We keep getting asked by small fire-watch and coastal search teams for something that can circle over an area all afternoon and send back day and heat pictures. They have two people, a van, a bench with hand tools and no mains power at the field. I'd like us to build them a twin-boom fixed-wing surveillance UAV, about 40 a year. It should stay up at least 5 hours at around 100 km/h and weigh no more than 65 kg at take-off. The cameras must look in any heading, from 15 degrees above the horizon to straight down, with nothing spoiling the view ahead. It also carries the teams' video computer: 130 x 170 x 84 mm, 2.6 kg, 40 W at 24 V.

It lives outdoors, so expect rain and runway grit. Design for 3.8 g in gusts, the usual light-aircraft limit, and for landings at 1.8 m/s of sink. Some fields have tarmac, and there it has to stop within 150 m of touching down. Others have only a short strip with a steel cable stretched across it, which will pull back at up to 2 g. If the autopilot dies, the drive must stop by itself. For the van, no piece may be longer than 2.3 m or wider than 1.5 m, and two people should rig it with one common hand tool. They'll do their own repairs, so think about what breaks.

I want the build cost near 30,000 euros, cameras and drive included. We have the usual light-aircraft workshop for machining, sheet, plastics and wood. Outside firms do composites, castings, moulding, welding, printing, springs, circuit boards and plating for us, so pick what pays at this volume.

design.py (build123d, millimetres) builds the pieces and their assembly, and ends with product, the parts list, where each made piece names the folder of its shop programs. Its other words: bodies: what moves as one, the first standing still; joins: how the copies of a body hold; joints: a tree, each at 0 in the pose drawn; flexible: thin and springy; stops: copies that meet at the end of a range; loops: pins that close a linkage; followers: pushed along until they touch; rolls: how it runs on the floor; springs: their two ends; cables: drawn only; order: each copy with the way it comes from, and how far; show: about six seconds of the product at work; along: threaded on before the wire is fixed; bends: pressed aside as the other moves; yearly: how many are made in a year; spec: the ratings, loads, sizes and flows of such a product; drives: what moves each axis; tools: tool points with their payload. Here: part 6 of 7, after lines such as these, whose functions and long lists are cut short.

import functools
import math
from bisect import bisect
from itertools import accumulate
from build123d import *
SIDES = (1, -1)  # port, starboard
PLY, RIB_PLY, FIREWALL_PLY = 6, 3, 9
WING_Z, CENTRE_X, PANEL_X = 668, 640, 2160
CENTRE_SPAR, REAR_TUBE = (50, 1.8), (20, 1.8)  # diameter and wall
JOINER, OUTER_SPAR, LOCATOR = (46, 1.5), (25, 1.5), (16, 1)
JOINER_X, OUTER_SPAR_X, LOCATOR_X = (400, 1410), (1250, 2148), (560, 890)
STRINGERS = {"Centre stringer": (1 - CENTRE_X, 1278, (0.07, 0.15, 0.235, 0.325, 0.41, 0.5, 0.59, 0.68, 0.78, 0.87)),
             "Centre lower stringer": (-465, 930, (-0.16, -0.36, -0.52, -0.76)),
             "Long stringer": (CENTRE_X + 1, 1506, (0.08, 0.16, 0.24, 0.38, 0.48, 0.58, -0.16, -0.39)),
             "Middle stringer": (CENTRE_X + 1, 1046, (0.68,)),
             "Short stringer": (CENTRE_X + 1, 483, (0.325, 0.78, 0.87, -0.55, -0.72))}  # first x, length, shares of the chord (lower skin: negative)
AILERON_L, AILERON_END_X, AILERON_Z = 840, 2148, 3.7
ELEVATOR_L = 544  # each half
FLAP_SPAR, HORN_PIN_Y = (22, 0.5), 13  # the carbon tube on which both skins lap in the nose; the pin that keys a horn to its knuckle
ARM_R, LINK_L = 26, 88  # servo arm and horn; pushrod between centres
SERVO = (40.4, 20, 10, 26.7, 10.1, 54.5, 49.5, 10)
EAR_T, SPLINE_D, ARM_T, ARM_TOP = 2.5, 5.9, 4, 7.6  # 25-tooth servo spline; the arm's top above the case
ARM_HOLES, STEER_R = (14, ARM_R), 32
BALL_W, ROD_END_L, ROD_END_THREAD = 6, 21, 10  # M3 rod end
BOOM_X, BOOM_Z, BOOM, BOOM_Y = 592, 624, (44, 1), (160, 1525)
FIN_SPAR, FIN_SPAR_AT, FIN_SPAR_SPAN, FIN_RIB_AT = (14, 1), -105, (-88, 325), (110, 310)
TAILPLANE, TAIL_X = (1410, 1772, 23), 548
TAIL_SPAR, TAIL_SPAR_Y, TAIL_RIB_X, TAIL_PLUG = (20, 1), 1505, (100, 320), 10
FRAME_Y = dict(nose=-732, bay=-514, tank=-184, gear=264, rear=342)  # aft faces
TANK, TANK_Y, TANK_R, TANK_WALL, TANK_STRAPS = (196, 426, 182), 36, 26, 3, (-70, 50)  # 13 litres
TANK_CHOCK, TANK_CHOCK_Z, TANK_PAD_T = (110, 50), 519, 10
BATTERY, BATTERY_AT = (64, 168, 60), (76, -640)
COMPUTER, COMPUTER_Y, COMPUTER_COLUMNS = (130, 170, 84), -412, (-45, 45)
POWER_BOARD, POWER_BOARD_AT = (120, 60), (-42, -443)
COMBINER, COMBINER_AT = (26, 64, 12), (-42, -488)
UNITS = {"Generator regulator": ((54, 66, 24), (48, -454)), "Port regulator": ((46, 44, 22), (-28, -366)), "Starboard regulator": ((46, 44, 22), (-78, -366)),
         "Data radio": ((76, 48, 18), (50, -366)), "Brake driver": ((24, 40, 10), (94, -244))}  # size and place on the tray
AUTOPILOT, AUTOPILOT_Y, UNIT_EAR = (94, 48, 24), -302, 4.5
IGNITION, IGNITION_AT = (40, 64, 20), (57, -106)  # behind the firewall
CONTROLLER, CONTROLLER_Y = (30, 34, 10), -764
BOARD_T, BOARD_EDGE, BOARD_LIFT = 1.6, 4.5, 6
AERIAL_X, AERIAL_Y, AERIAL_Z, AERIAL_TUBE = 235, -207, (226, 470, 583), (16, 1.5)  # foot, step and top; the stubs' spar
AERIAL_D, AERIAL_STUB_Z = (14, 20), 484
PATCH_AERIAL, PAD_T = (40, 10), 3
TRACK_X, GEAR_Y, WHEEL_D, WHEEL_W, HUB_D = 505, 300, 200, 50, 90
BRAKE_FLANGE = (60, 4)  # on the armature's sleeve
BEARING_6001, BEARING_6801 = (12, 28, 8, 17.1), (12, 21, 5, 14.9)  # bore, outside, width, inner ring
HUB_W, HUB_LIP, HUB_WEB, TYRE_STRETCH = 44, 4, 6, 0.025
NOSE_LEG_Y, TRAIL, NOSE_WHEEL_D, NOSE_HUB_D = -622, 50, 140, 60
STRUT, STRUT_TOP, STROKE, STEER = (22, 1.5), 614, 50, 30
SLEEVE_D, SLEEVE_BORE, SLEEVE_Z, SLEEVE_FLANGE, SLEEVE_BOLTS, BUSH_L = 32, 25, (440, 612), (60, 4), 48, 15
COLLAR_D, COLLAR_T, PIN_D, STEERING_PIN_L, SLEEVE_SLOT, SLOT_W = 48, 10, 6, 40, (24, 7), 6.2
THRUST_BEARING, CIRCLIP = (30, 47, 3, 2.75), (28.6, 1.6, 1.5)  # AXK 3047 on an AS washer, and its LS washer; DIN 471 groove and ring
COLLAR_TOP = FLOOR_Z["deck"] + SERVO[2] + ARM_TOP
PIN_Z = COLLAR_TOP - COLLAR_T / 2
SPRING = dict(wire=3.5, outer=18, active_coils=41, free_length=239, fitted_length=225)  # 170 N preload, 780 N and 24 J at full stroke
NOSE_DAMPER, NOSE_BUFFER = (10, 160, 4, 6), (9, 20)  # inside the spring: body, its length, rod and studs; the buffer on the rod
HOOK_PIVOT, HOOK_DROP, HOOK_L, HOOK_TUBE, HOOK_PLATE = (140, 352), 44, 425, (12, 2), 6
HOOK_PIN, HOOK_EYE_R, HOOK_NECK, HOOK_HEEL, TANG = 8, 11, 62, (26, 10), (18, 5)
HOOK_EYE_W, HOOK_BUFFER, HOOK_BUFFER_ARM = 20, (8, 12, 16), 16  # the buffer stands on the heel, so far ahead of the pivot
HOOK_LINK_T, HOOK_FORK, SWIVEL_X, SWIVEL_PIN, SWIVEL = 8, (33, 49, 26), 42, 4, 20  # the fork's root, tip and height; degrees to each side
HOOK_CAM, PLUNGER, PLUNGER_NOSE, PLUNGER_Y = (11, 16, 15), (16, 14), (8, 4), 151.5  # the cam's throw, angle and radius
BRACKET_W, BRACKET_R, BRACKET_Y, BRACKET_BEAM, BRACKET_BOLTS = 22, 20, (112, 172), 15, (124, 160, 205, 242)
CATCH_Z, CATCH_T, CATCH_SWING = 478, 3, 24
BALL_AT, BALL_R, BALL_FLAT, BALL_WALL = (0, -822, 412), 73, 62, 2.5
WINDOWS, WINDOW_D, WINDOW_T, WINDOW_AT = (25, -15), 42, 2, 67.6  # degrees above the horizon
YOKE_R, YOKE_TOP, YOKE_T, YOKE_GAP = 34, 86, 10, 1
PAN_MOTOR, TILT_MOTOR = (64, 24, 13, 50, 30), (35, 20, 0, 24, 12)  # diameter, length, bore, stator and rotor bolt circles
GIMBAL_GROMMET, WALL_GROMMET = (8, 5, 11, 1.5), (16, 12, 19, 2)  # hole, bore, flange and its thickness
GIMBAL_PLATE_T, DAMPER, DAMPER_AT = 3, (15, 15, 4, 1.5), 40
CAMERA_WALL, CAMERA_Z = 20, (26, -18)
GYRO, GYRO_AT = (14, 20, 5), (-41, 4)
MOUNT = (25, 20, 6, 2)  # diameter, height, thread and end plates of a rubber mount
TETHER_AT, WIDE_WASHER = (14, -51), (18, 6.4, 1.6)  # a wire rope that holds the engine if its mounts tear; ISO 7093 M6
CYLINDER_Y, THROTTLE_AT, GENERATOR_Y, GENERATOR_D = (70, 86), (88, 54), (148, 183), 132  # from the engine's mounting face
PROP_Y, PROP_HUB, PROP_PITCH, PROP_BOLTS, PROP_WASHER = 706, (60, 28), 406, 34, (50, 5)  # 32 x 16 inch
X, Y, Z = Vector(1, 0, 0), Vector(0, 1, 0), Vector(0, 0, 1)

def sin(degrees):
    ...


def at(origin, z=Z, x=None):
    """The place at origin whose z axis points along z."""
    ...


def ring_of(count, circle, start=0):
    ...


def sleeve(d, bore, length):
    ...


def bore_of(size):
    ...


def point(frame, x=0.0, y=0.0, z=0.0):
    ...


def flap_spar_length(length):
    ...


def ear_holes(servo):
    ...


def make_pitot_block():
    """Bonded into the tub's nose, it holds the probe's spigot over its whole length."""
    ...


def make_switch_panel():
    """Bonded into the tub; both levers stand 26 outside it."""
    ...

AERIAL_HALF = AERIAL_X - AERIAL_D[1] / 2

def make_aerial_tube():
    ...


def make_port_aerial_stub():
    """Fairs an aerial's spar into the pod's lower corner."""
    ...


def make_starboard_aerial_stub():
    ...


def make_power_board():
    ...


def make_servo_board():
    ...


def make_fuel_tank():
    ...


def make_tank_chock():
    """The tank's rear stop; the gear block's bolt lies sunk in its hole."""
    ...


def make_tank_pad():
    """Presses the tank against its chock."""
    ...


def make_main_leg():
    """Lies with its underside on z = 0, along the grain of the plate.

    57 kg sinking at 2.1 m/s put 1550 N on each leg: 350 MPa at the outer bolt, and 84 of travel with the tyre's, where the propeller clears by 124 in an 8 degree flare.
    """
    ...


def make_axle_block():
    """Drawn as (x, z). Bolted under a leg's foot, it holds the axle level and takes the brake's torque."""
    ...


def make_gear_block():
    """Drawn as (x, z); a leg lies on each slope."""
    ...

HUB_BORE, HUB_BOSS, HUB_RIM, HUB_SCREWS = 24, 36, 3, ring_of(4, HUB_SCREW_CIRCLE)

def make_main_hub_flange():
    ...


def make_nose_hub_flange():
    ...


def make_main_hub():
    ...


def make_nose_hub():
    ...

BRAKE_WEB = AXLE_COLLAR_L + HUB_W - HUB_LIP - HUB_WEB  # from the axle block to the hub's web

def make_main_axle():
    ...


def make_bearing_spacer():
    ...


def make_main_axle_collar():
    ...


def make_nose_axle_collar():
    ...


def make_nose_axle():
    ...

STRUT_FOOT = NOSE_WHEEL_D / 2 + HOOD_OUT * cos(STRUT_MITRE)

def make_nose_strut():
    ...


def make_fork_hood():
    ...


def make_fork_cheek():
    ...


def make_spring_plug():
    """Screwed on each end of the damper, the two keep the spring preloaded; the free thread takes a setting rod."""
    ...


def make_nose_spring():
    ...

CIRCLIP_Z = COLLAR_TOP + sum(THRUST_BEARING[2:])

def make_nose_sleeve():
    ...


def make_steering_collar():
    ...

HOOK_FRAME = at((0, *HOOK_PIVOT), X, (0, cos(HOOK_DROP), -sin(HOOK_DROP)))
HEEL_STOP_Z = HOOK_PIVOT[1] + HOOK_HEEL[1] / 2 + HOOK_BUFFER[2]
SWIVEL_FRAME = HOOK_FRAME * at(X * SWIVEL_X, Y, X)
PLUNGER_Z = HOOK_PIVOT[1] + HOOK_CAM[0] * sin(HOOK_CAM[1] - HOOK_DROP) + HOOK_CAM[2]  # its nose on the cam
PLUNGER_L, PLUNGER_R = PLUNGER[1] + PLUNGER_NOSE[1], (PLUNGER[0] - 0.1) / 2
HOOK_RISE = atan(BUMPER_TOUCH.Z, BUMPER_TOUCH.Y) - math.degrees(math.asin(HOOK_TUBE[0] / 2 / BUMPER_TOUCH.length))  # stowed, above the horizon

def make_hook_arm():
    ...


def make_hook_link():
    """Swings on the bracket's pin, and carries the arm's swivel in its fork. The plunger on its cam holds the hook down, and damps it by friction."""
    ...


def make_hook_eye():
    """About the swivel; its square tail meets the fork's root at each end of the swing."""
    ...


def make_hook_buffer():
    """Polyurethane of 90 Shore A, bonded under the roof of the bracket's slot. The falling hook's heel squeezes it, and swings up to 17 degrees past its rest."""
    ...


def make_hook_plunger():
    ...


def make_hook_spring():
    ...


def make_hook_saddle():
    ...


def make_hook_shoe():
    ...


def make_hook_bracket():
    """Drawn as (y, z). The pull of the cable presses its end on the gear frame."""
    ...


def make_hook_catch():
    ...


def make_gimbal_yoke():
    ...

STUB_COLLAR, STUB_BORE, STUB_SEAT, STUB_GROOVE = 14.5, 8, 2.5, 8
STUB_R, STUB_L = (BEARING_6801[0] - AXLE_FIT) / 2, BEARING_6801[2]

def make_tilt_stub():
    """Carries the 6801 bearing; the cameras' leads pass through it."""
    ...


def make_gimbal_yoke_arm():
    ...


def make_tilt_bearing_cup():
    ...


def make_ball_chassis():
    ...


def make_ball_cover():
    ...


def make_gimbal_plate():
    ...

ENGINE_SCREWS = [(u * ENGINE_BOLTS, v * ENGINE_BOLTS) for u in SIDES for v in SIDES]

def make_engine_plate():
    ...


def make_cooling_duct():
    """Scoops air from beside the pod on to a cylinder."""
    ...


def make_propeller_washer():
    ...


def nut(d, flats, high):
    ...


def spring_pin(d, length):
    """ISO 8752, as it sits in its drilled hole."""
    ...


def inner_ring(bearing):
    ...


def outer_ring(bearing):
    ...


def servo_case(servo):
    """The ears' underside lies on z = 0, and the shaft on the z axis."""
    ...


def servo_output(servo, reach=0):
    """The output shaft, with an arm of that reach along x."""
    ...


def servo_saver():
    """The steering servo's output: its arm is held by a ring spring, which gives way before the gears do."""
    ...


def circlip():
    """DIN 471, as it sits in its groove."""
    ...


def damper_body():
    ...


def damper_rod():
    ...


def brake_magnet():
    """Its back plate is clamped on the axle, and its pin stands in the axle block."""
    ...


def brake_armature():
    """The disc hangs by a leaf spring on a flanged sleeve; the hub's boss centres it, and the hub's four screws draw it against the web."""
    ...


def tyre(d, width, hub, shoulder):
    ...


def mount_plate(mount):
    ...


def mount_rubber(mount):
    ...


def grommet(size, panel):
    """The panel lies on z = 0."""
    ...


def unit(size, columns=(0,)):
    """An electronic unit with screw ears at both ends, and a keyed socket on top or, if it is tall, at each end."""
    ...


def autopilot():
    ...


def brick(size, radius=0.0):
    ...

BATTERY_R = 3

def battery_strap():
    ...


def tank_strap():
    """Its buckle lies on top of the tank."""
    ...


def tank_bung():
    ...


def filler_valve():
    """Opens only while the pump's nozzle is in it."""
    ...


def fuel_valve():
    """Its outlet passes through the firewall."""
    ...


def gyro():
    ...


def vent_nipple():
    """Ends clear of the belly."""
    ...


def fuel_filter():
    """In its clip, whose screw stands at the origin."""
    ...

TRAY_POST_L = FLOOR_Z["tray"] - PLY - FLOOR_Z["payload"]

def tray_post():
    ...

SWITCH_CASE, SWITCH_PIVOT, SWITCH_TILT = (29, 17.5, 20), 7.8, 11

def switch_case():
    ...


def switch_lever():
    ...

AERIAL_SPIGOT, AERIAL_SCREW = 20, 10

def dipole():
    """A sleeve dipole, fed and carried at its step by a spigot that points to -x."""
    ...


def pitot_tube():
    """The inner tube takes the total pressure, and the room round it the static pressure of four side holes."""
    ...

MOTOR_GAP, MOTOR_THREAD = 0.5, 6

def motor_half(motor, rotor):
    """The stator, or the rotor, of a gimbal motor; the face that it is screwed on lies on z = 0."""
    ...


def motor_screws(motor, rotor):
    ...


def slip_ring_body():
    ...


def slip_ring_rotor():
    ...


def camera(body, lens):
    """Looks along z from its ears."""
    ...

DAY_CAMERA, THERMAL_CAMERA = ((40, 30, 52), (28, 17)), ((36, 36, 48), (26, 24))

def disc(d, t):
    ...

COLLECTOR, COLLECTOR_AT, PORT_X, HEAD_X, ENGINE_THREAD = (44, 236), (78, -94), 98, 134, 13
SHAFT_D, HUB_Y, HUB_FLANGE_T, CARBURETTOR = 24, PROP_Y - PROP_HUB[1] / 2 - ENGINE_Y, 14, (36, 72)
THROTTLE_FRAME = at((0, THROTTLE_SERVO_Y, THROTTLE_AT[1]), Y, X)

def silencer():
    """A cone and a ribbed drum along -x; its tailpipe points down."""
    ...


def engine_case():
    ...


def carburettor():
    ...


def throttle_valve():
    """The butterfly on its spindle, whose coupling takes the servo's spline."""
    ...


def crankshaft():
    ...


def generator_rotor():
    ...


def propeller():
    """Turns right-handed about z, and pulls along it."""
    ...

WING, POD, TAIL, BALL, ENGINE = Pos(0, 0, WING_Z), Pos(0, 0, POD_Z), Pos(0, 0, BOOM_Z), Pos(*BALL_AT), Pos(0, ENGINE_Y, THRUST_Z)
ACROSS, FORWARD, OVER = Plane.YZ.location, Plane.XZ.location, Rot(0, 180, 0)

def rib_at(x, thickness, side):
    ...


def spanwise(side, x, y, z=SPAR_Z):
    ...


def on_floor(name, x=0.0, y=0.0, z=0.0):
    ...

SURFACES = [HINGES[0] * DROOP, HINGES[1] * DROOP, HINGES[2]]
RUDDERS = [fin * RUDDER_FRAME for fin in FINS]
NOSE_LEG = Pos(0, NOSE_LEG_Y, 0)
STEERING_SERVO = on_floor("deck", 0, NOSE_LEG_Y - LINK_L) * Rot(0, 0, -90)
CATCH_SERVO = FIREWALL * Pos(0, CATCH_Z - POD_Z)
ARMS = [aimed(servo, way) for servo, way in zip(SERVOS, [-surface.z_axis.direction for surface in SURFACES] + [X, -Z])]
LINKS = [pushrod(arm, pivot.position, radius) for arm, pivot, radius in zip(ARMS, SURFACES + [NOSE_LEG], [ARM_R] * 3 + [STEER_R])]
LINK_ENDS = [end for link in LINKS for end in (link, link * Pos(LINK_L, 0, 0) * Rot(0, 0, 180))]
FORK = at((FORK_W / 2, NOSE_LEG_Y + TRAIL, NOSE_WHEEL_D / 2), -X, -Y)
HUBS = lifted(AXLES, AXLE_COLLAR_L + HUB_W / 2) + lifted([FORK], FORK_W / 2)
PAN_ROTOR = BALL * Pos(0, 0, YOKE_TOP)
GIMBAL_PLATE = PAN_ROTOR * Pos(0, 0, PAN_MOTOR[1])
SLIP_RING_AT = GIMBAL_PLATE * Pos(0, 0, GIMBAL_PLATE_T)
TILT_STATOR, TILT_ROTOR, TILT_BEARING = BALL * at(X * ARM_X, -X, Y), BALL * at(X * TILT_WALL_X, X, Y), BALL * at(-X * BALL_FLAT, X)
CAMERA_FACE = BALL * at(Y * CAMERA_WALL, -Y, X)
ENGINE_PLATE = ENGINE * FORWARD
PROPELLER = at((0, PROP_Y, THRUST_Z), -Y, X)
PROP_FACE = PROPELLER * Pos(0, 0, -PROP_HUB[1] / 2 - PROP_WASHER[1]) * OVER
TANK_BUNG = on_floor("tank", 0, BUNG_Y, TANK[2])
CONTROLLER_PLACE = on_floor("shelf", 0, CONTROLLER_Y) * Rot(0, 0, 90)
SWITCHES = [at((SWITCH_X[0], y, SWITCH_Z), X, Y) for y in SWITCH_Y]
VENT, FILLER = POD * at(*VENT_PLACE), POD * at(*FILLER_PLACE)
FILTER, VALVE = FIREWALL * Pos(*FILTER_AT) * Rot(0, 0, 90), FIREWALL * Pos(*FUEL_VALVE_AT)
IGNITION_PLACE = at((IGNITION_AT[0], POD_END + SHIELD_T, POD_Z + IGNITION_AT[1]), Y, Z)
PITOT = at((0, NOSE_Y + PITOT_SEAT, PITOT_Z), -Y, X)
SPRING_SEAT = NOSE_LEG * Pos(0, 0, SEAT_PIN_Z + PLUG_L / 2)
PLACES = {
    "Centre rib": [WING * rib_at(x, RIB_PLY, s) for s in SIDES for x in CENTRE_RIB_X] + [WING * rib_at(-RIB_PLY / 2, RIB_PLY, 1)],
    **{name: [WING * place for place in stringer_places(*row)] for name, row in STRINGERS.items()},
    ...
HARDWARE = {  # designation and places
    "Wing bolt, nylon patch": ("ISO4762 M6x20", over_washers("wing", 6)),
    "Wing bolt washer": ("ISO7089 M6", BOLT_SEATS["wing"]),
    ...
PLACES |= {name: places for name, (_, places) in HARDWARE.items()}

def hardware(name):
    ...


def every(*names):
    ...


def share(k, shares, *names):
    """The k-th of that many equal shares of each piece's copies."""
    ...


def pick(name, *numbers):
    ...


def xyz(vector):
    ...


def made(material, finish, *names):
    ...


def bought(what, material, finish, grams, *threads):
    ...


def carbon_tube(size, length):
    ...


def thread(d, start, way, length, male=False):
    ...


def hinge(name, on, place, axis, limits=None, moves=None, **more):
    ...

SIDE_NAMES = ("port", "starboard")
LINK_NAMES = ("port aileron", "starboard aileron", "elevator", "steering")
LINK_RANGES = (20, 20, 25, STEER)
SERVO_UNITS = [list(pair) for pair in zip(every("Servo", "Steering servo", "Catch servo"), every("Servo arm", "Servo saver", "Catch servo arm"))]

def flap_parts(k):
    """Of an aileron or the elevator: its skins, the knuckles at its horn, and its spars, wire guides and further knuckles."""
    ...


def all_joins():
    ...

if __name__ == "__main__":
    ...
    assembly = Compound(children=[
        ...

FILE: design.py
        spanwise(1, -AERIAL_HALF, AERIAL_Y, AERIAL_STUB_Z) * make_aerial_tube(),  # Aerial tube-1
        POD * make_port_aerial_stub(),  # Port aerial stub-1
        POD * make_starboard_aerial_stub(),  # Starboard aerial stub-1
        *[place * dipole() for place in PLACES["Dipole"]],  # Dipole
        *[place * disc(*PATCH_AERIAL) for place in PLACES["GNSS aerial"]],  # GNSS aerial
        PITOT * pitot_tube(),  # Pitot tube-1
        POD * make_pitot_block(),  # Pitot block-1
        on_floor("tank", 0, TANK_Y, TANK[2] / 2) * make_fuel_tank(),  # Fuel tank-1
        *[place * tank_strap() for place in PLACES["Tank strap"]],  # Tank strap
        TANK_BUNG * tank_bung(),  # Tank bung-1
        at((0, FRAME_Y["gear"] - PLY, TANK_CHOCK_Z), -Y, X) * make_tank_chock(),  # Tank chock-1
        at((0, FRAME_Y["tank"], TANK_CHOCK_Z), Y, X) * make_tank_pad(),  # Tank pad-1
        FILLER * filler_valve(),  # Filler valve-1
        VENT * vent_nipple(),  # Vent nipple-1
        FILTER * fuel_filter(),  # Fuel filter-1
        VALVE * fuel_valve(),  # Fuel valve-1
        *[place * brick(BATTERY, BATTERY_R) for place in PLACES["Battery"]],  # Battery
        *[place * battery_strap() for place in PLACES["Battery strap"]],  # Battery strap
        *[place * tray_post() for place in PLACES["Tray post"]],  # Tray post
        *[place * sleeve(6, 3.2, BOARD_LIFT) for place in PLACES["Board spacer"]],  # Board spacer
        on_floor("tray", *POWER_BOARD_AT, BOARD_LIFT) * make_power_board(),  # Power board-1
        *[place * make_servo_board() for place in PLACES["Servo board"]],  # Servo board
        on_floor("tray", *UNITS["Generator regulator"][1]) * unit(UNITS["Generator regulator"][0]),  # Generator regulator-1
        on_floor("tray", *UNITS["Brake driver"][1]) * unit(UNITS["Brake driver"][0]),  # Brake driver-1
        on_floor("tray", *UNITS["Port regulator"][1]) * unit(UNITS["Port regulator"][0]),  # Port regulator-1
        on_floor("tray", *UNITS["Starboard regulator"][1]) * unit(UNITS["Starboard regulator"][0]),  # Starboard regulator-1
        on_floor("tray", *UNITS["Data radio"][1]) * unit(UNITS["Data radio"][0]),  # Data radio-1
        on_floor("tray", *COMBINER_AT) * Rot(0, 0, 90) * unit(COMBINER),  # Power combiner-1
        on_floor("tray", 0, AUTOPILOT_Y) * brick((*AUTOPILOT[:2], PAD_T)),  # Autopilot pad-1
        on_floor("tray", 0, AUTOPILOT_Y, PAD_T) * autopilot(),  # Autopilot-1
        on_floor("payload", 0, COMPUTER_Y) * unit(COMPUTER, COMPUTER_COLUMNS),  # Payload computer-1
        CONTROLLER_PLACE * unit(CONTROLLER),  # Gimbal controller-1
        IGNITION_PLACE * unit(IGNITION),  # Ignition unit-1
        POD * make_switch_panel(),  # Switch panel-1
        *[place * switch_case() for place in PLACES["Switch"]],  # Switch
        *[place * switch_lever() for place in PLACES["Switch lever"]],  # Switch lever
        *[place * nut(12, 14, 2.5) for place in PLACES["Panel nut"]],  # Panel nut
        Pos(0, FRAME_Y["rear"] - PLY, 0) * FORWARD * make_gear_block(),  # Gear block-1
        *[place * make_main_leg() for place in PLACES["Main leg"]],  # Main leg
        *[place * make_axle_block() for place in PLACES["Axle block"]],  # Axle block
        *[place * brake_magnet() for place in PLACES["Brake magnet"]],  # Brake magnet
        *[place * brake_armature() for place in PLACES["Brake armature"]],  # Brake armature
        *[place * make_main_axle() for place in PLACES["Main axle"]],  # Main axle
        *[place * make_main_axle_collar() for place in PLACES["Main axle collar"]],  # Main axle collar
        *[place * make_main_hub() for place in PLACES["Main hub"]],  # Main hub
        *[place * make_main_hub_flange() for place in PLACES["Main hub flange"]],  # Main hub flange
        *[place * tyre(WHEEL_D, WHEEL_W, HUB_D, 22) for place in PLACES["Main tyre"]],  # Main tyre
        *[place * make_bearing_spacer() for place in PLACES["Bearing spacer"]],  # Bearing spacer
        *[place * inner_ring(BEARING_6001) for place in PLACES["Wheel bearing inner ring"]],  # Wheel bearing inner ring
        *[place * outer_ring(BEARING_6001) for place in PLACES["Wheel bearing outer ring"]],  # Wheel bearing outer ring
        HUBS[2] * make_nose_hub(),  # Nose hub-1
        HUBS[2] * Pos(0, 0, HUB_W / 2 - HUB_LIP) * make_nose_hub_flange(),  # Nose hub flange-1
        HUBS[2] * tyre(NOSE_WHEEL_D, HUB_W + 2, NOSE_HUB_D, 8),  # Nose tyre-1
        FORK * make_nose_axle(),  # Nose axle-1
        *[place * make_nose_axle_collar() for place in PLACES["Nose axle collar"]],  # Nose axle collar
        *[place * make_fork_cheek() for place in PLACES["Fork cheek"]],  # Fork cheek
        FORK * make_fork_hood(),  # Fork hood-1
        NOSE_LEG * at(Z * STRUT_FOOT, Z, Y) * make_nose_strut(),  # Nose strut-1
        *[place * make_spring_plug() for place in PLACES["Spring plug"]],  # Spring plug
        SPRING_SEAT * make_nose_spring(),  # Nose spring-1
        SPRING_SEAT * damper_body(),  # Nose damper-1
        SPRING_SEAT * damper_rod(),  # Nose damper rod-1
        SPRING_SEAT * Pos(0, 0, SPRING["fitted_length"] - NOSE_BUFFER[1]) * sleeve(NOSE_BUFFER[0], NOSE_DAMPER[2], NOSE_BUFFER[1]),  # Nose buffer-1
        on_floor("deck", 0, NOSE_LEG_Y) * make_nose_sleeve(),  # Nose sleeve-1
        *[place * sleeve(SLEEVE_BORE, STRUT[0] + 0.03, BUSH_L) for place in PLACES["Strut bush"]],  # Strut bush
        NOSE_LEG * Pos(0, 0, COLLAR_TOP - COLLAR_T) * make_steering_collar(),  # Steering collar-1
        NOSE_LEG * Pos(0, 0, COLLAR_TOP) * sleeve(THRUST_BEARING[1], THRUST_BEARING[0] + 0.1, THRUST_BEARING[2]),  # Thrust bearing cage-1
        NOSE_LEG * Pos(0, 0, COLLAR_TOP + THRUST_BEARING[2]) * sleeve(THRUST_BEARING[1], THRUST_BEARING[0] + 0.1, THRUST_BEARING[3]),  # Thrust bearing race-1
        NOSE_LEG * Pos(0, 0, CIRCLIP_Z) * circlip(),  # Circlip-1
        STEERING_SERVO * servo_case(SERVO),  # Steering servo-1
        ARMS[3] * servo_saver(),  # Servo saver-1
        *[place * spring_pin(PIN_D, STEERING_PIN_L) for place in PLACES["Steering pin"]],  # Steering pin
        *[place * spring_pin(PIN_D, STRUT[0]) for place in PLACES["Seat pin"]],  # Seat pin
        *[place * spring_pin(HOOK_PIN, BRACKET_W) for place in PLACES["Hook pin"]],  # Hook pin
        rib_at(-BRACKET_W / 2, BRACKET_W, 1) * make_hook_bracket(),  # Hook bracket-1
        Pos(0, HOOK_PIVOT[0] - HOOK_BUFFER_ARM, HEEL_STOP_Z - HOOK_BUFFER[2]) * make_hook_buffer(),  # Hook buffer-1
        HOOK_FRAME * Pos(0, 0, -HOOK_LINK_T / 2) * make_hook_link(),  # Hook link-1
        *[place * spring_pin(SWIVEL_PIN, HOOK_FORK[2]) for place in PLACES["Swivel pin"]],  # Swivel pin
        Pos(0, PLUNGER_Y, PLUNGER_Z) * make_hook_plunger(),  # Hook plunger-1
        Pos(0, PLUNGER_Y, PLUNGER_Z + PLUNGER_L) * make_hook_spring(),  # Hook spring-1
        POD * make_hook_saddle(),  # Hook saddle-1
        CATCH_SERVO * servo_case(SERVO),  # Catch servo-1
        ARMS[4] * servo_output(SERVO, ARM_R),  # Catch servo arm-1
        SWIVEL_FRAME * Pos(0, 0, -HOOK_PLATE / 2) * make_hook_eye(),  # Hook eye-1
        HOOK_FRAME * at(X * HOOK_NECK, X) * make_hook_arm(),  # Hook arm-1
        HOOK_FRAME * Pos(HOOK_L, 0, -HOOK_PLATE / 2) * make_hook_shoe(),  # Hook shoe-1
        CATCH_SERVO * Pos(0, 0, SERVO[2] + ARM_TOP) * make_hook_catch(),  # Hook catch-1
        GIMBAL_PLATE * make_gimbal_plate(),  # Gimbal plate-1
        GIMBAL_PLATE * Pos(0, DAMPER_AT) * grommet(GIMBAL_GROMMET, GIMBAL_PLATE_T),  # Gimbal grommet-1
        *[place * mount_plate(DAMPER) for place in PLACES["Damper plate"]],  # Damper plate
        *[place * mount_rubber(DAMPER) for place in PLACES["Damper rubber"]],  # Damper rubber
        GIMBAL_PLATE * OVER * motor_half(PAN_MOTOR, False),  # Pan motor stator-1
        PAN_ROTOR * motor_half(PAN_MOTOR, True),  # Pan motor rotor-1
        SLIP_RING_AT * slip_ring_body(),  # Slip ring-1
        SLIP_RING_AT * slip_ring_rotor(),  # Slip ring rotor-1
        BALL * make_gimbal_yoke(),  # Gimbal yoke-1
        BALL * make_gimbal_yoke_arm(),  # Gimbal yoke arm-1
        BALL * make_ball_chassis(),  # Ball chassis-1
        BALL * make_ball_cover(),  # Ball cover-1
        TILT_STATOR * motor_half(TILT_MOTOR, False),  # Tilt motor stator-1
        TILT_ROTOR * motor_half(TILT_MOTOR, True),  # Tilt motor rotor-1
        TILT_BEARING * make_tilt_stub(),  # Tilt stub-1
        TILT_BEARING * Pos(0, 0, -YOKE_GAP - STUB_SEAT) * sleeve(STUB_BORE, STUB_BORE - 2, STUB_L + YOKE_GAP + STUB_SEAT),  # Stub liner-1
        TILT_BEARING * make_tilt_bearing_cup(),  # Tilt bearing cup-1
        TILT_BEARING * inner_ring(BEARING_6801),  # Tilt bearing inner ring-1
        TILT_BEARING * outer_ring(BEARING_6801),  # Tilt bearing outer ring-1
        CAMERA_FACE * Pos(0, CAMERA_Z[0]) * camera(*DAY_CAMERA),  # Day camera-1
        CAMERA_FACE * Pos(0, CAMERA_Z[1]) * camera(*THERMAL_CAMERA),  # Thermal camera-1
        CAMERA_FACE * Pos(*GYRO_AT) * gyro(),  # Camera gyro-1
        *[place * disc(WINDOW_D, WINDOW_T) for place in PLACES["Day window"]],  # Day window
        *[place * disc(WINDOW_D, WINDOW_T) for place in PLACES["Thermal window"]],  # Thermal window
        ENGINE_PLATE * make_engine_plate(),  # Engine plate-1
        *[place * mount_plate(MOUNT) for place in PLACES["Engine mount plate"]],  # Engine mount plate
        *[place * mount_rubber(MOUNT) for place in PLACES["Engine mount rubber"]],  # Engine mount rubber
        *[place * make_cooling_duct() for place in PLACES["Cooling duct"]],  # Cooling duct
        ENGINE * engine_case(),  # Engine-1
        ENGINE * carburettor(),  # Carburettor-1
        ENGINE * silencer(),  # Silencer-1
        ENGINE * Pos(0, *THROTTLE_AT) * throttle_valve(),  # Throttle valve-1
        ENGINE * crankshaft(),  # Crankshaft-1
        ENGINE * generator_rotor(),  # Generator rotor-1
        ENGINE * THROTTLE_FRAME * servo_case(SERVO),  # Throttle servo-1
        ENGINE * THROTTLE_FRAME * servo_output(SERVO),  # Throttle servo output-1
        PROPELLER * propeller(),  # Propeller-1
        PROP_FACE * Pos(0, 0, -PROP_WASHER[1]) * make_propeller_washer(),  # Propeller washer-1
        *[place * hardware("Wing bolt, nylon patch") for place in PLACES["Wing bolt, nylon patch"]],  # Wing bolt, nylon patch
        *[place * hardware("Wing bolt washer") for place in PLACES["Wing bolt washer"]],  # Wing bolt washer
        *[place * hardware("Panel bolt, nylon patch") for place in PLACES["Panel bolt, nylon patch"]],  # Panel bolt, nylon patch
        *[place * hardware("Boom bolt, nylon patch") for place in PLACES["Boom bolt, nylon patch"]],  # Boom bolt, nylon patch
        *[place * hardware("Tail bolt, nylon patch") for place in PLACES["Tail bolt, nylon patch"]],  # Tail bolt, nylon patch
        *[place * hardware("Tail insert") for place in PLACES["Tail insert"]],  # Tail insert
        *[place * hardware("Rudder pin") for place in PLACES["Rudder pin"]],  # Rudder pin
        *[place * hardware("Servo screw") for place in PLACES["Servo screw"]],  # Servo screw
        *[place * hardware("Hinge wire insert") for place in PLACES["Hinge wire insert"]],  # Hinge wire insert
        *[place * hardware("Hinge wire screw, nylon patch") for place in PLACES["Hinge wire screw, nylon patch"]],  # Hinge wire screw, nylon patch
        *[place * hardware("Fin hatch screw") for place in PLACES["Fin hatch screw"]],  # Fin hatch screw
        *[place * hardware("Servo hatch screw, nylon patch") for place in PLACES["Servo hatch screw, nylon patch"]],  # Servo hatch screw, nylon patch
        *[place * hardware("Pushrod") for place in PLACES["Pushrod"]],  # Pushrod
        *[place * hardware("Pushrod nut") for place in PLACES["Pushrod nut"]],  # Pushrod nut
        *[place * hardware("Ball washer") for place in PLACES["Ball washer"]],  # Ball washer
        *[place * hardware("Arm screw, thread lock") for place in PLACES["Arm screw, thread lock"]],  # Arm screw, thread lock
        *[place * hardware("Horn pin") for place in PLACES["Horn pin"]],  # Horn pin
        *[place * hardware("Horn screw") for place in PLACES["Horn screw"]],  # Horn screw
        *[place * hardware("Horn nut") for place in PLACES["Horn nut"]],  # Horn nut
        *[place * hardware("Gear block bolt, thread lock") for place in PLACES["Gear block bolt, thread lock"]],  # Gear block bolt, thread lock
        *[place * hardware("Gear block washer") for place in PLACES["Gear block washer"]],  # Gear block washer
        *[place * hardware("Leg bolt, thread lock") for place in PLACES["Leg bolt, thread lock"]],  # Leg bolt, thread lock
        *[place * hardware("Leg washer") for place in PLACES["Leg washer"]],  # Leg washer
        *[place * hardware("Axle block bolt, thread lock") for place in PLACES["Axle block bolt, thread lock"]],  # Axle block bolt, thread lock
        *[place * hardware("Hub screw, thread lock") for place in PLACES["Hub screw, thread lock"]],  # Hub screw, thread lock
        *[place * hardware("Axle nut") for place in PLACES["Axle nut"]],  # Axle nut
        *[place * hardware("Axle washer") for place in PLACES["Axle washer"]],  # Axle washer
        *[place * hardware("Nose axle screw, thread lock") for place in PLACES["Nose axle screw, thread lock"]],  # Nose axle screw, thread lock
        *[place * hardware("Sleeve screw") for place in PLACES["Sleeve screw"]],  # Sleeve screw
        *[place * hardware("Sleeve washer") for place in PLACES["Sleeve washer"]],  # Sleeve washer
        *[place * hardware("Sleeve nut") for place in PLACES["Sleeve nut"]],  # Sleeve nut
        *[place * hardware("Hook bracket screw, thread lock") for place in PLACES["Hook bracket screw, thread lock"]],  # Hook bracket screw, thread lock
        *[place * hardware("Hook bumper") for place in PLACES["Hook bumper"]],  # Hook bumper
        *[place * hardware("Catch screw, thread lock") for place in PLACES["Catch screw, thread lock"]],  # Catch screw, thread lock
        *[place * hardware("Hatch dowel") for place in PLACES["Hatch dowel"]],  # Hatch dowel
        *[place * hardware("Hatch screw, nylon patch") for place in PLACES["Hatch screw, nylon patch"]],  # Hatch screw, nylon patch
        *[place * hardware("Hatch insert") for place in PLACES["Hatch insert"]],  # Hatch insert
        *[place * hardware("Dipole screw, thread lock") for place in PLACES["Dipole screw, thread lock"]],  # Dipole screw, thread lock
        *[place * hardware("Post foot screw, nylon patch") for place in PLACES["Post foot screw, nylon patch"]],  # Post foot screw, nylon patch
        *[place * hardware("Post head screw, nylon patch") for place in PLACES["Post head screw, nylon patch"]],  # Post head screw, nylon patch
        *[place * hardware("Board screw, nylon patch") for place in PLACES["Board screw, nylon patch"]],  # Board screw, nylon patch
        *[place * hardware("Tray unit screw, nylon patch") for place in PLACES["Tray unit screw, nylon patch"]],  # Tray unit screw, nylon patch
        *[place * hardware("Computer screw, nylon patch") for place in PLACES["Computer screw, nylon patch"]],  # Computer screw, nylon patch
        *[place * hardware("Controller screw, nylon patch") for place in PLACES["Controller screw, nylon patch"]],  # Controller screw, nylon patch
        *[place * hardware("Firewall unit screw") for place in PLACES["Firewall unit screw"]],  # Firewall unit screw
        *[place * hardware("Shelf screw, nylon patch") for place in PLACES["Shelf screw, nylon patch"]],  # Shelf screw, nylon patch
        *[place * hardware("Shelf washer") for place in PLACES["Shelf washer"]],  # Shelf washer
        *[place * hardware("Damper screw, thread lock") for place in PLACES["Damper screw, thread lock"]],  # Damper screw, thread lock
        *[place * hardware("Pan stator screw, thread lock") for place in PLACES["Pan stator screw, thread lock"]],  # Pan stator screw, thread lock
        *[place * hardware("Pan rotor screw, nylon patch") for place in PLACES["Pan rotor screw, nylon patch"]],  # Pan rotor screw, nylon patch
        *[place * hardware("Slip ring screw, nylon patch") for place in PLACES["Slip ring screw, nylon patch"]],  # Slip ring screw, nylon patch
        *[place * hardware("Tilt stator screw, nylon patch") for place in PLACES["Tilt stator screw, nylon patch"]],  # Tilt stator screw, nylon patch
        *[place * hardware("Tilt rotor screw, nylon patch") for place in PLACES["Tilt rotor screw, nylon patch"]],  # Tilt rotor screw, nylon patch
        *[place * hardware("Yoke screw") for place in PLACES["Yoke screw"]],  # Yoke screw
        *[place * hardware("Camera screw") for place in PLACES["Camera screw"]],  # Camera screw
        *[place * hardware("Ball cover screw") for place in PLACES["Ball cover screw"]],  # Ball cover screw
        *[place * hardware("Firewall bolt, thread lock") for place in PLACES["Firewall bolt, thread lock"]],  # Firewall bolt, thread lock
        *[place * sleeve(*WIDE_WASHER) for place in PLACES["Firewall washer"]],  # Firewall washer
        *[place * hardware("Engine plate bolt, thread lock") for place in PLACES["Engine plate bolt, thread lock"]],  # Engine plate bolt, thread lock
        *[place * hardware("Engine plate washer") for place in PLACES["Engine plate washer"]],  # Engine plate washer
        *[place * hardware("Engine bolt, thread lock") for place in PLACES["Engine bolt, thread lock"]],  # Engine bolt, thread lock
        *[place * hardware("Duct screw, thread lock") for place in PLACES["Duct screw, thread lock"]],  # Duct screw, thread lock
        *[place * hardware("Throttle servo screw, thread lock") for place in PLACES["Throttle servo screw, thread lock"]],  # Throttle servo screw, thread lock
        *[place * hardware("Propeller bolt, thread lock") for place in PLACES["Propeller bolt, thread lock"]],  # Propeller bolt, thread lock
        *[place * hardware("Propeller nut") for place in PLACES["Propeller nut"]],  # Propeller nut
    ])

SKIN, BLACK, GREY, WHITE = "#bdbea8 paint", "#1c1c1c paint", "#5c5c5a paint", "#d4d4d8 paint"
SERVO_NAME = "brushless digital servo 40 x 20, 7.4 V, 6 N m, 7 A, with potentiometer and aluminium arm"
STEERING_NAME = "brushless digital servo 40 x 20, 7.4 V, 6 N m, 7 A, with potentiometer and a servo saver that yields at 3 N m"
CATCH_NAME = "digital servo 40 x 20, 7.4 V, 3.2 N m, 4 A, with potentiometer and aluminium arm"
SLIM_NAME = "digital servo 35 x 15, 7.4 V, 2.4 N m, 3 A, with potentiometer"
THROTTLE_NAME = "digital servo 40 x 20, 7.4 V, 3.2 N m, 4 A, with potentiometer"
ENGINE_NAME = "170 cc two-stroke flat-twin petrol motor, 12 kW, with crank sensor, two-into-one exhaust, ribbed silencer and 500 W generator"
BRAKE_NAME = "electromagnetic wheel brake 76 for a 12 mm axle, 5 N m, 24 V 10 W"
WHEEL_BEARING_NAME = "BEARING 6001-2RS, 12 x 28 x 8, sealed and greased for life"
PAN_NAME = "hollow brushless gimbal motor 64 x 24, 0.25 N m, with bearings and magnetic encoder"
TILT_NAME = "brushless gimbal motor 35 x 20, 0.08 N m, with bearings and magnetic encoder"
MOUNT_NAME, DAMPER_NAME = "bobbin mount 25 x 20, tapped M6 at both ends", "bobbin mount 15 x 15, tapped M4 at both ends"
ROD_END_NAME, SLIP_NAME, SWITCH_NAME = "female rod end M3, bore 3, round shank", "capsule slip ring, 12 ways, 2 A, with video pair", "sealed toggle switch M12, long lever, on-off, 25 A 28 V"
THRUST_NAME, OIL_DAMPER_NAME = "needle thrust bearing AXK 3047 with washers AS 3047 and LS 3047", "oil damper 10 x 160, rod 4, stroke 55, 200 N at 1 m/s, M4 studs"
HOOK_TRAVEL = round(HOOK_DROP + HOOK_RISE, 1)
PLUNGER_LIFT = round(HOOK_CAM[0] * (sin(HOOK_CAM[1] + HOOK_RISE) - sin(HOOK_CAM[1] - HOOK_DROP)), 1)
CONTROLS = ("port aileron", "starboard aileron", "elevator", "port rudder", "starboard rudder", "steering")


def controls(roll, pitch, yaw):
    return dict(zip(CONTROLS, (roll, -roll, pitch, yaw, yaw, -yaw)))


def link_bodies(k, *surface):
    """The arm, the pushrod and what they move."""
    far = pick("Horn screw", k + 1) + pick("Horn nut", k + 1) if k < 3 else pick("Arm screw, thread lock", 5)
    ball = lambda end: pick("Rod end ball", end) + pick("Ball washer", end)
    return {f"{LINK_NAMES[k]} arm": SERVO_UNITS[k][1:] + pick("Arm screw, thread lock", k + 1) + ball(2 * k + 1),
            f"{LINK_NAMES[k]} pushrod": share(k, 4, "Pushrod", "Pushrod nut", "Rod end"), LINK_NAMES[k]: [*surface, *far, *ball(2 * k + 2)]}


def link_joints(k):
    name, pivot = LINK_NAMES[k], (SURFACES + [NOSE_LEG * Pos(0, 0, PIN_Z)])[k]
    axis, limit = pivot.x_axis.direction if k < 3 else Z, LINK_RANGES[k]
    return [hinge(name, "airframe", ARMS[k].position, axis, (-limit, limit), f"{name} arm"), hinge(f"{name} pushrod", f"{name} arm", LINKS[k].position, axis),
            hinge(f"{name} hinge", "airframe", pivot.position, axis, moves=name)]


def motor_threads(motor, rotor):
    return [thread(3, (x, y, 0), Z, MOTOR_THREAD) for x, y in motor_screws(motor, rotor)]


def drive(joint, fixed, moving, rated, peak, speed):
    return {"joint": joint, "by": [fixed, moving], "rated": rated, "peak": peak, "speed": speed}


product = {
    "name": "Twin-boom fixed-wing surveillance UAV",
    "yearly": 40,
    "pieces": {
        **made("PC", SKIN, "Centre upper skin", "Centre lower skin", "Port upper skin", "Port lower skin", "Starboard upper skin", "Starboard lower skin", "Aileron skin", "Elevator skin",
               "Fin port skin", "Fin starboard skin", "Fin lead skin", "Rudder port skin", "Rudder starboard skin", "Tailplane upper skin", "Tailplane lower skin"),
        **made("PET", SKIN, "Pod tub", "Pod deck", "Pod hatch"),
        **made("PA12", SKIN, "Port wing tip", "Starboard wing tip", "Boom nose", "Port tailplane root", "Starboard tailplane root", "Port aerial stub", "Starboard aerial stub",
               "Servo hatch", "Fin hatch", "Fin block", "Tail socket boss", "Switch panel", "Hook saddle"),
        **made("PC", "grey plastic", "Centre nose strip", "Port nose strip", "Starboard nose strip", "Tailplane nose strip", "Fin nose strip", "Rudder nose strip"),
        **made("spruce", "spruce", *STRINGERS),
        **made("foam", "black foam", "Hatch seal", "Bulkhead seal", "Tank pad"),
        **made("rubber CR", "black rubber", "Plug bush"),
        **made("TPU", "grey rubber", "Hook buffer"),
        **made("PA12", "grey plastic", "Knuckle rib", "Fin head block", "Rudder foot rib", "Rudder head rib", "Hatch lug", "Pitot block"),
        **made("PA12", BLACK, "Front aerial housing", "Rear aerial housing", "Cooling duct"),
        **made("PA12", WHITE, "Gimbal yoke", "Gimbal yoke arm", "Ball chassis", "Ball cover"),
        **made("plywood", "birch", "Centre rib", "Centre end rib", "Panel root rib", *[f"Panel rib {letter}" for letter in "ABCDE"], "Panel tip rib", "Aileron web", "Aileron riblet", "Servo frame",
               "Boom bulkhead", "Fin lower rib", "Fin upper rib", "Fin web", "Tailplane rib", "Tailplane web", "Nose frame", "Bay frame", "Tank frame", "Front gear frame", "Rear gear frame",
               "Firewall", "Hatch former", "Hatch middle former", "Pod sill", "Tank chock", "Side plate", "Gimbal shelf", "Nose deck", "Nose floor", "Payload floor", "Tank floor", "Keel", "Avionics tray"),
        **made("aluminium 7075-T6", "aluminium", "Wing joiner"),
        **made("aluminium 7075-T6", BLACK, "Main leg"),
        **made("aluminium 6061-T6", "aluminium", "Locating tube", "Fin root fitting", "Hinge lug", "Joiner nut", "Spar bush", "Wing lug rib", "Boom rib", "Gear block", "Bearing spacer",
               "Spring plug", "Nose sleeve", "Steering collar", "Gimbal plate", "Crush block", "Tilt stub", "Tilt bearing cup", "Wing bolt doubler",
               "Gear frame doubler", "Firewall sleeve", "Aileron wire guide", "Elevator wire guide"),
        **made("aluminium 6061-T6", SKIN, "Control horn", "Boom socket", "Aerial tube", "Tail bolt sleeve"),
        **made("aluminium 6061-T6", BLACK, "Axle block", "Main hub", "Nose hub", "Main hub flange", "Nose hub flange", "Main axle collar", "Nose axle collar", "Engine plate", "Propeller washer"),
        **made("aluminium 6061-T6", GREY, "Hook bracket", "Hook catch"),
        **made("stainless steel 304", "stainless steel", "Aileron hinge wire", "Elevator hinge wire", "Heat shield"),
        **made("stainless steel 304", BLACK, "Hook arm", "Hook eye"),

        **made("structural steel S355", BLACK, "Nose strut", "Fork hood", "Fork cheek"),
        **made("stainless steel 304", GREY, "Hook shoe", "Hook link"),
        **made("phosphor bronze", "bronze", "Hook plunger"),
        **made("alloy steel 42CrMo4", "blackened steel", "Main axle", "Nose axle"),
        **made("spring steel", "zinc steel", "Nose spring", "Hook spring"),
        **made("HDPE", "white plastic", "Fuel tank"),
        **made("FR4", "green", "Power board", "Servo board"),
        **{name: {"bought": designation} for name, (designation, _) in HARDWARE.items()},
        "Centre spar": carbon_tube(CENTRE_SPAR, 2 * CENTRE_X), "Rear tube": carbon_tube(REAR_TUBE, 2 * CENTRE_X), "Outer spar": carbon_tube(OUTER_SPAR, OUTER_SPAR_X[1] - OUTER_SPAR_X[0]),
        "Boom": carbon_tube(BOOM, BOOM_Y[1] - BOOM_Y[0]), "Fin spar": carbon_tube(FIN_SPAR, FIN_SPAR_SPAN[1] - FIN_SPAR_SPAN[0]), "Tailplane spar": carbon_tube(TAIL_SPAR, 2 * TAIL_X),
        "Aileron spar": carbon_tube(FLAP_SPAR, flap_spar_length(AILERON_L)), "Elevator spar": carbon_tube(FLAP_SPAR, flap_spar_length(ELEVATOR_L)),
        "Wheel bearing inner ring": bought(WHEEL_BEARING_NAME, "steel", "steel", 7), "Wheel bearing outer ring": bought(WHEEL_BEARING_NAME, "steel", "steel", 15),
        "Tilt bearing inner ring": {"bought": "BEARING 6801"}, "Tilt bearing outer ring": {"bought": "BEARING 6801"},
        "Steering servo": bought(STEERING_NAME, "aluminium", "black plastic", 78),
        "Servo saver": bought(STEERING_NAME, "aluminium", "aluminium", 14, thread(3, (STEER_R, 0, SERVO[2] + ARM_TOP), -Z, ARM_T)),
        "Catch servo": bought(CATCH_NAME, "aluminium", "black plastic", 62),
        "Catch servo arm": bought(CATCH_NAME, "aluminium", "aluminium", 4, *[thread(3, (r, 0, SERVO[2] + ARM_TOP), -Z, ARM_T) for r in ARM_HOLES]),
        "Servo": bought(SERVO_NAME, "aluminium", "black plastic", 78),
        "Servo arm": bought(SERVO_NAME, "aluminium", "aluminium", 4, *[thread(3, (r, 0, SERVO[2] + ARM_TOP), -Z, ARM_T) for r in ARM_HOLES]),
        "Rudder servo": bought(SLIM_NAME, "aluminium", "black plastic", 42), "Rudder servo output": bought(SLIM_NAME, "steel", "steel", 2),
        "Rudder coupling": bought("servo arm 14, 25-tooth spline", "aluminium", "aluminium", 2),
        "Throttle servo": bought(THROTTLE_NAME, "aluminium", "black plastic", 62), "Throttle servo output": bought(THROTTLE_NAME, "steel", "steel", 2),
        "Rod end": bought(ROD_END_NAME, "steel", "zinc steel", 4.5, thread(3, X * ROD_END_L, -X, ROD_END_THREAD)), "Rod end ball": bought(ROD_END_NAME, "steel", "chrome", 1.5),
        "Connector socket": bought("keyed blind-mate flange socket 16, 6 poles, 7.5 A", "PA6", "black plastic", 6), "Connector plug": bought("keyed blind-mate plug 16, 6 poles, 7.5 A", "PA6", "black plastic", 6),
        "Dipole": bought("side-mounted dipole aerial, 430 MHz, in a glass-fibre tube", "glass fibre", "black plastic", 95, thread(3, (-AERIAL_D[1] / 2 - AERIAL_SCREW, 0, 0.1 - bore_of(AERIAL_TUBE) / 2), Z, 7.4)),
        "GNSS aerial": bought("active GNSS patch aerial 40, 5 V", "ceramic", "black plastic", 40),
        "Pitot tube": bought("pitot-static probe 62 with bonding spigot and two nipples", "aluminium", "#77776e paint", 7),
        "Tank strap": bought("lashing strap 20 x 1000 with cam buckle, 1000 N", "nylon webbing", "black fabric", 38) | {"flexible": True},
        "Battery strap": bought("hook-and-loop cinch strap 20 x 400", "nylon webbing", "black fabric", 10) | {"flexible": True},
        "Tank bung": bought("tank bung 25 with feed, vent and filler pipes and felt clunk", "rubber FKM", "black rubber", 35),
        "Filler valve": bought("dry-break fuelling valve M12 x 1 for 5 mm hose", "aluminium", "aluminium", 5, thread(12, (0, 0, 0), Z, 8, True)),
        "Fuel valve": bought("normally closed solenoid petrol valve, 24 V 3 W, with bulkhead outlet", "aluminium", "aluminium", 65),
        "Firewall washer": bought("wide washer ISO 7093 M6, 6.4 x 18 x 1.6", "steel", "zinc steel", 2.8),
        "Vent nipple": bought("bonding nipple 6 for 3.5 mm hose", "aluminium", "aluminium", 1.3),
        "Fuel filter": bought("in-line petrol filter 16 with clip", "aluminium", "aluminium", 18),
        "Battery": bought("lithium polymer battery 6S, 22.2 V, 10 Ah, with protection board and thermistor", "lithium cell", "blue plastic", 1300),
        "Tray post": bought("hexagon standoff M4 x 95, aluminium, tapped both ends", "aluminium", "aluminium", 13, thread(4, (0, 0, 0), Z, 10), thread(4, Z * TRAY_POST_L, -Z, 10)),
        "Board spacer": bought("round spacer M3 x 6, bore 3.2, outside 6, nylon", "PA6", "white plastic", 0.14),
        "Generator regulator": bought("three-phase generator controller with rotor parking, 25 V 500 W", "aluminium", BLACK, 170),
        **{f"{side.capitalize()} regulator": bought("step-down regulator 7.4 V 25 A", "aluminium", BLACK, 90) for side in SIDE_NAMES},
        "Power combiner": bought("ideal-diode power combiner with three inputs, 60 V 40 A", "aluminium", BLACK, 45),
        "Brake driver": bought("two-channel wheel brake driver with pulse input, 24 V 2 A", "aluminium", BLACK, 18),
        "Brake magnet": bought(BRAKE_NAME, "steel", "blackened steel", 210),
        "Brake armature": bought(BRAKE_NAME, "steel", "blackened steel", 170, *[thread(3, (x, y, BRAKE_WEB), -Z, BRAKE_FLANGE[1]) for x, y in HUB_SCREWS]),
        "Data radio": bought("data and video radio, 5 V 6 W, two aerial ports", "aluminium", "aluminium", 120),
        "Autopilot": bought("autopilot with inertial, pressure and airspeed sensors and GNSS receiver, 5 V 3 W", "aluminium", "#b5651d paint", 150),
        "Autopilot pad": bought("self-adhesive damping pad 94 x 48 x 3", "foam", "black foam", 4),
        "Payload computer": bought("payload computer with video encoder and recorder, 24 V 40 W", "aluminium", "#44484c paint", 2600),
        "Gimbal controller": bought("two-axis gimbal controller, 24 V 10 W", "aluminium", "black plastic", 20),
        "Ignition unit": bought("twin capacitor-discharge ignition unit, 24 V 6 W", "aluminium", "aluminium", 160),
        "Switch": bought(SWITCH_NAME, "brass", "black plastic", 21, thread(12, Z * 0.5, Z, 11.5, True)), "Switch lever": bought(SWITCH_NAME, "brass", "chrome", 2.5),
        "Panel nut": bought("panel nut M12 x 1, 14 across flats", "brass", "nickel", 1.2, thread(12, (0, 0, 0), Z, 2.5)),
        "Main tyre": bought("foam-filled tyre 200 x 50", "rubber", "black rubber", 420), "Nose tyre": bought("foam-filled tyre 140 x 46", "rubber", "black rubber", 220),
        "Gimbal grommet": bought("rubber grommet for an 8 mm hole, 8 x 5, 3 mm panel", "rubber", "black rubber", 0.4),
        "Firewall grommet": bought("rubber grommet for a 16 mm hole, 16 x 12, 9 mm panel", "rubber NBR", "black rubber", 2),
        "Bulkhead grommet": bought("flanged rubber cable bush for a 16 mm hole, 16 x 12 x 8", "rubber NBR", "black rubber", 1.7),
        "Wood insert": bought("knurled flanged insert M3 x 6, outside 4, flange 8, brass", "brass", "brass", 0.55, thread(3, (0, 0, -0.3), -Z, PLY + 0.5)),
        "Steering pin": bought("slotted spring pin ISO 8752 6 x 40, heavy duty, 26.04 kN", "spring steel", "zinc steel", 5.3),
        "Seat pin": bought("slotted spring pin ISO 8752 6 x 22, heavy duty, 26.04 kN", "spring steel", "zinc steel", 2.9),
        "Hook pin": bought("slotted spring pin ISO 8752 8 x 22, heavy duty, 42.76 kN", "spring steel", "zinc steel", 4.9),
        "Swivel pin": bought("slotted spring pin ISO 8752 4 x 26, heavy duty, 11.24 kN", "spring steel", "zinc steel", 1.6),
        "Thrust bearing cage": bought(THRUST_NAME, "steel", "steel", 17), "Thrust bearing race": bought(THRUST_NAME, "steel", "steel", 22),
        "Circlip": bought("external circlip DIN 471 30 x 1.5", "spring steel", "blackened steel", 3.3) | {"flexible": True},
        "Nose damper": bought(OIL_DAMPER_NAME, "steel", "zinc steel", 45, thread(4, (0, 0, 0), -Z, NOSE_DAMPER[3], True)),
        "Nose damper rod": bought(OIL_DAMPER_NAME, "steel", "chrome", 9, thread(4, Z * SPRING["fitted_length"], Z, NOSE_DAMPER[3], True)),
        "Nose buffer": bought("rubber bump stop 9 x 20 for a 4 mm rod", "rubber", "black rubber", 1.2),
        "Camera gyro": bought("three-axis gyro and accelerometer module, 5 V 0.1 W", "aluminium", "black plastic", 4),
        "Stub liner": bought("plain nylon bush 6 x 8 x 8.5", "PA6", "white plastic", 0.2),
        "Strut bush": bought("wrapped composite bush 22 x 25 x 15", "bronze", "bronze", 12),
        "Damper plate": bought(DAMPER_NAME, "steel", "zinc steel", 2.3, thread(4, (0, 0, 0), Z, 4)), "Damper rubber": bought(DAMPER_NAME, "rubber", "black rubber", 2.4),
        "Engine mount plate": bought(MOUNT_NAME, "steel", "zinc steel", 8.4, thread(6, (0, 0, 0), Z, 6)), "Engine mount rubber": bought(MOUNT_NAME, "rubber", "black rubber", 8.8),
        "Pan motor stator": bought(PAN_NAME, "aluminium", BLACK, 120, *motor_threads(PAN_MOTOR, False)),
        "Pan motor rotor": bought(PAN_NAME, "aluminium", BLACK, 90, *motor_threads(PAN_MOTOR, True)),
        "Tilt motor stator": bought(TILT_NAME, "aluminium", BLACK, 32, *motor_threads(TILT_MOTOR, False)),
        "Tilt motor rotor": bought(TILT_NAME, "aluminium", BLACK, 26, *motor_threads(TILT_MOTOR, True)),
        "Slip ring": bought(SLIP_NAME, "PA6", "black plastic", 9), "Slip ring rotor": bought(SLIP_NAME, "PA6", "black plastic", 2),
        "Day camera": bought("zoom block camera, 12 V 3 W", "aluminium", "black plastic", 150), "Thermal camera": bought("thermal camera core 640 with 25 mm lens, 12 V 2 W", "aluminium", "black plastic", 130),
        "Day window": bought("coated optical window 42 x 2", "glass", "#26262a paint", 7),
        "Thermal window": bought("hard-coated germanium window 42 x 2, 8 to 14 um", "germanium", "#26262a paint", 15),
        "Engine": bought(ENGINE_NAME, "aluminium", BLACK, 3480, *[thread(6, (x, 0, z), Y, ENGINE_THREAD) for x, z in ENGINE_SCREWS],
                         *[thread(3, point(THROTTLE_FRAME, x, z, EAR_T), Y, 9) for x, z in ear_holes(SERVO)]),
        "Silencer": bought(ENGINE_NAME, "aluminium", "#969696 paint", 220),
        "Carburettor": bought(ENGINE_NAME, "aluminium", GREY, 110), "Throttle valve": bought(ENGINE_NAME, "brass", "brass", 15),
        "Crankshaft": bought(ENGINE_NAME, "steel", "steel", 850, thread(10, Y * (HUB_Y + PROP_HUB[1]), Y, PROP_WASHER[1] + 14, True),
                             *[thread(5, (x, HUB_Y, z), -Y, HUB_FLANGE_T) for x, z in ring_of(6, PROP_BOLTS)]),
        "Generator rotor": bought(ENGINE_NAME, "steel", BLACK, 520),
        "Propeller": bought("carbon pusher propeller 32 x 16 inch, two blades", "carbon fibre", "black plastic", 365)},
    "bodies": {
        "airframe": ["Pod tub-1"],
        **{name: copies for k in range(3) for name, copies in link_bodies(k, *share(k, 3, "Control horn", "Horn pin"), *sum(flap_parts(k), [])).items()},
        **link_bodies(3, "Steering collar-1", "Steering pin-1", "Spring plug-1", "Nose spring-1", "Nose damper rod-1", "Nose buffer-1", "Thrust bearing cage-1"),
        **{f"{side} rudder": share(k, 2, "Rudder port skin", "Rudder starboard skin", "Rudder nose strip", "Rudder foot rib", "Rudder head rib", "Rudder pin", "Rudder coupling", "Rudder servo output") for k, side in enumerate(SIDE_NAMES)},
        **{f"{side} wheel": share(k, 2, "Main hub", "Main hub flange", "Main tyre", "Brake armature") + share(k, 3, "Wheel bearing outer ring", "Hub screw, thread lock") for k, side in enumerate(SIDE_NAMES)},
        "nose leg": every("Nose strut", "Fork hood", "Fork cheek", "Nose axle", "Nose axle collar", "Nose axle screw, thread lock", "Seat pin", "Nose damper") + ["Spring plug-2"]
                    + share(2, 3, "Wheel bearing inner ring", "Bearing spacer"),
        "nose wheel": every("Nose hub", "Nose hub flange", "Nose tyre") + share(2, 3, "Wheel bearing outer ring", "Hub screw, thread lock"),
        "hook": every("Hook link", "Swivel pin"), "hook swivel": every("Hook eye", "Hook arm", "Hook shoe"), "hook plunger": every("Hook plunger"),
        "hook catch": every("Hook catch", "Catch screw, thread lock", "Catch servo arm"),
        "pan": every("Pan motor rotor", "Pan rotor screw, nylon patch", "Slip ring rotor", "Gimbal yoke", "Gimbal yoke arm", "Tilt stub", "Stub liner", "Yoke screw", "Tilt motor stator", "Tilt stator screw, nylon patch", "Tilt bearing inner ring"),
        "tilt": every("Ball chassis", "Ball cover", "Ball cover screw", "Day window", "Thermal window", "Day camera", "Thermal camera", "Camera gyro", "Camera screw", "Tilt motor rotor", "Tilt rotor screw, nylon patch", "Tilt bearing cup", "Tilt bearing outer ring"),
        "throttle": every("Throttle valve", "Throttle servo output"),
        "propeller": every("Crankshaft", "Generator rotor", "Propeller", "Propeller washer", "Propeller bolt, thread lock", "Propeller nut"),
        "main switch": ["Switch lever-1"], "ignition switch": ["Switch lever-2"]},
    "joins": all_joins(),
    "joints": [
        *[joint for k in range(4) for joint in link_joints(k)],
        *[hinge(f"{side} rudder", "airframe", rudder.position, rudder.x_axis.direction, (-25, 25)) for side, rudder in zip(SIDE_NAMES, RUDDERS)],
        *[hinge(f"{side} wheel", "airframe", hub.position, X) for side, hub in zip(SIDE_NAMES, HUBS)],
        {"name": "nose springing", "type": "slide", "on": "steering", "moves": "nose leg", "at": [0, NOSE_LEG_Y, SLEEVE_Z[0]], "axis": [0, 0, 1], "range": [0, STROKE]},
        hinge("nose wheel", "nose leg", HUBS[2].position, X),
        hinge("hook catch", "airframe", CATCH_SERVO.position, -Y, (0, CATCH_SWING)),
        # The stowed hook lies on the shut catch; once freed, it falls on to its buffer, and runway and cable swing it up against the sprung plunger. On its swivel it trails in line with the cable.
        hinge("hook", "airframe", HOOK_FRAME.position, X, (0, HOOK_TRAVEL), after={"hook catch": CATCH_SWING}, holds_by="load"),
        hinge("hook swivel", "hook", SWIVEL_FRAME.position, SWIVEL_FRAME.z_axis.direction, (-SWIVEL, SWIVEL), holds_by="load"),
        {"name": "hook plunger", "type": "slide", "on": "airframe", "moves": "hook plunger", "at": [0, PLUNGER_Y, PLUNGER_Z + PLUNGER_L], "axis": [0, 0, 1], "range": [0, PLUNGER_LIFT]},
        hinge("camera pan", "airframe", BALL_AT, Z, moves="pan"),
        hinge("camera tilt", "pan", BALL_AT, X, (-20, 90), "tilt"),
        hinge("throttle", "airframe", point(ENGINE, 0, *THROTTLE_AT), Y, (0, 75)),
        hinge("propeller", "airframe", PROPELLER.position, -Y),
        *[hinge(name, "airframe", point(switch, 0, 0, SWITCH_PIVOT), switch.y_axis.direction, (0, 2 * SWITCH_TILT), holds_by=[f"Switch lever-{k + 1}", f"Switch-{k + 1}"])
          for k, (name, switch) in enumerate(zip(("main switch", "ignition switch"), SWITCHES))]],
    "loops": [{"between": [f"{name} pushrod", name], "at": xyz(end.position), "axis": xyz(end.z_axis.direction)} for name, end in zip(LINK_NAMES, LINK_ENDS[1::2])],
    "stops": [{"joint": "nose springing", "at": 0, "between": ["Nose strut-1", "Steering pin-1"]}, {"joint": "nose springing", "at": STROKE, "between": ["Nose strut-1", "Steering pin-1"]},
              {"joint": "hook", "at": 0, "between": ["Hook link-1", "Hook buffer-1"]}, {"joint": "hook", "at": HOOK_TRAVEL, "between": ["Hook arm-1", "Hook bumper-1"]},
              *[{"joint": "hook swivel", "at": s * SWIVEL, "between": ["Hook eye-1", "Hook link-1"]} for s in SIDES]],
    "followers": [{"joint": "hook plunger", "between": ["Hook plunger-1", "Hook link-1"], "toward": -1}],
    "bends": [["Nose buffer-1", "Nose damper-1"]],
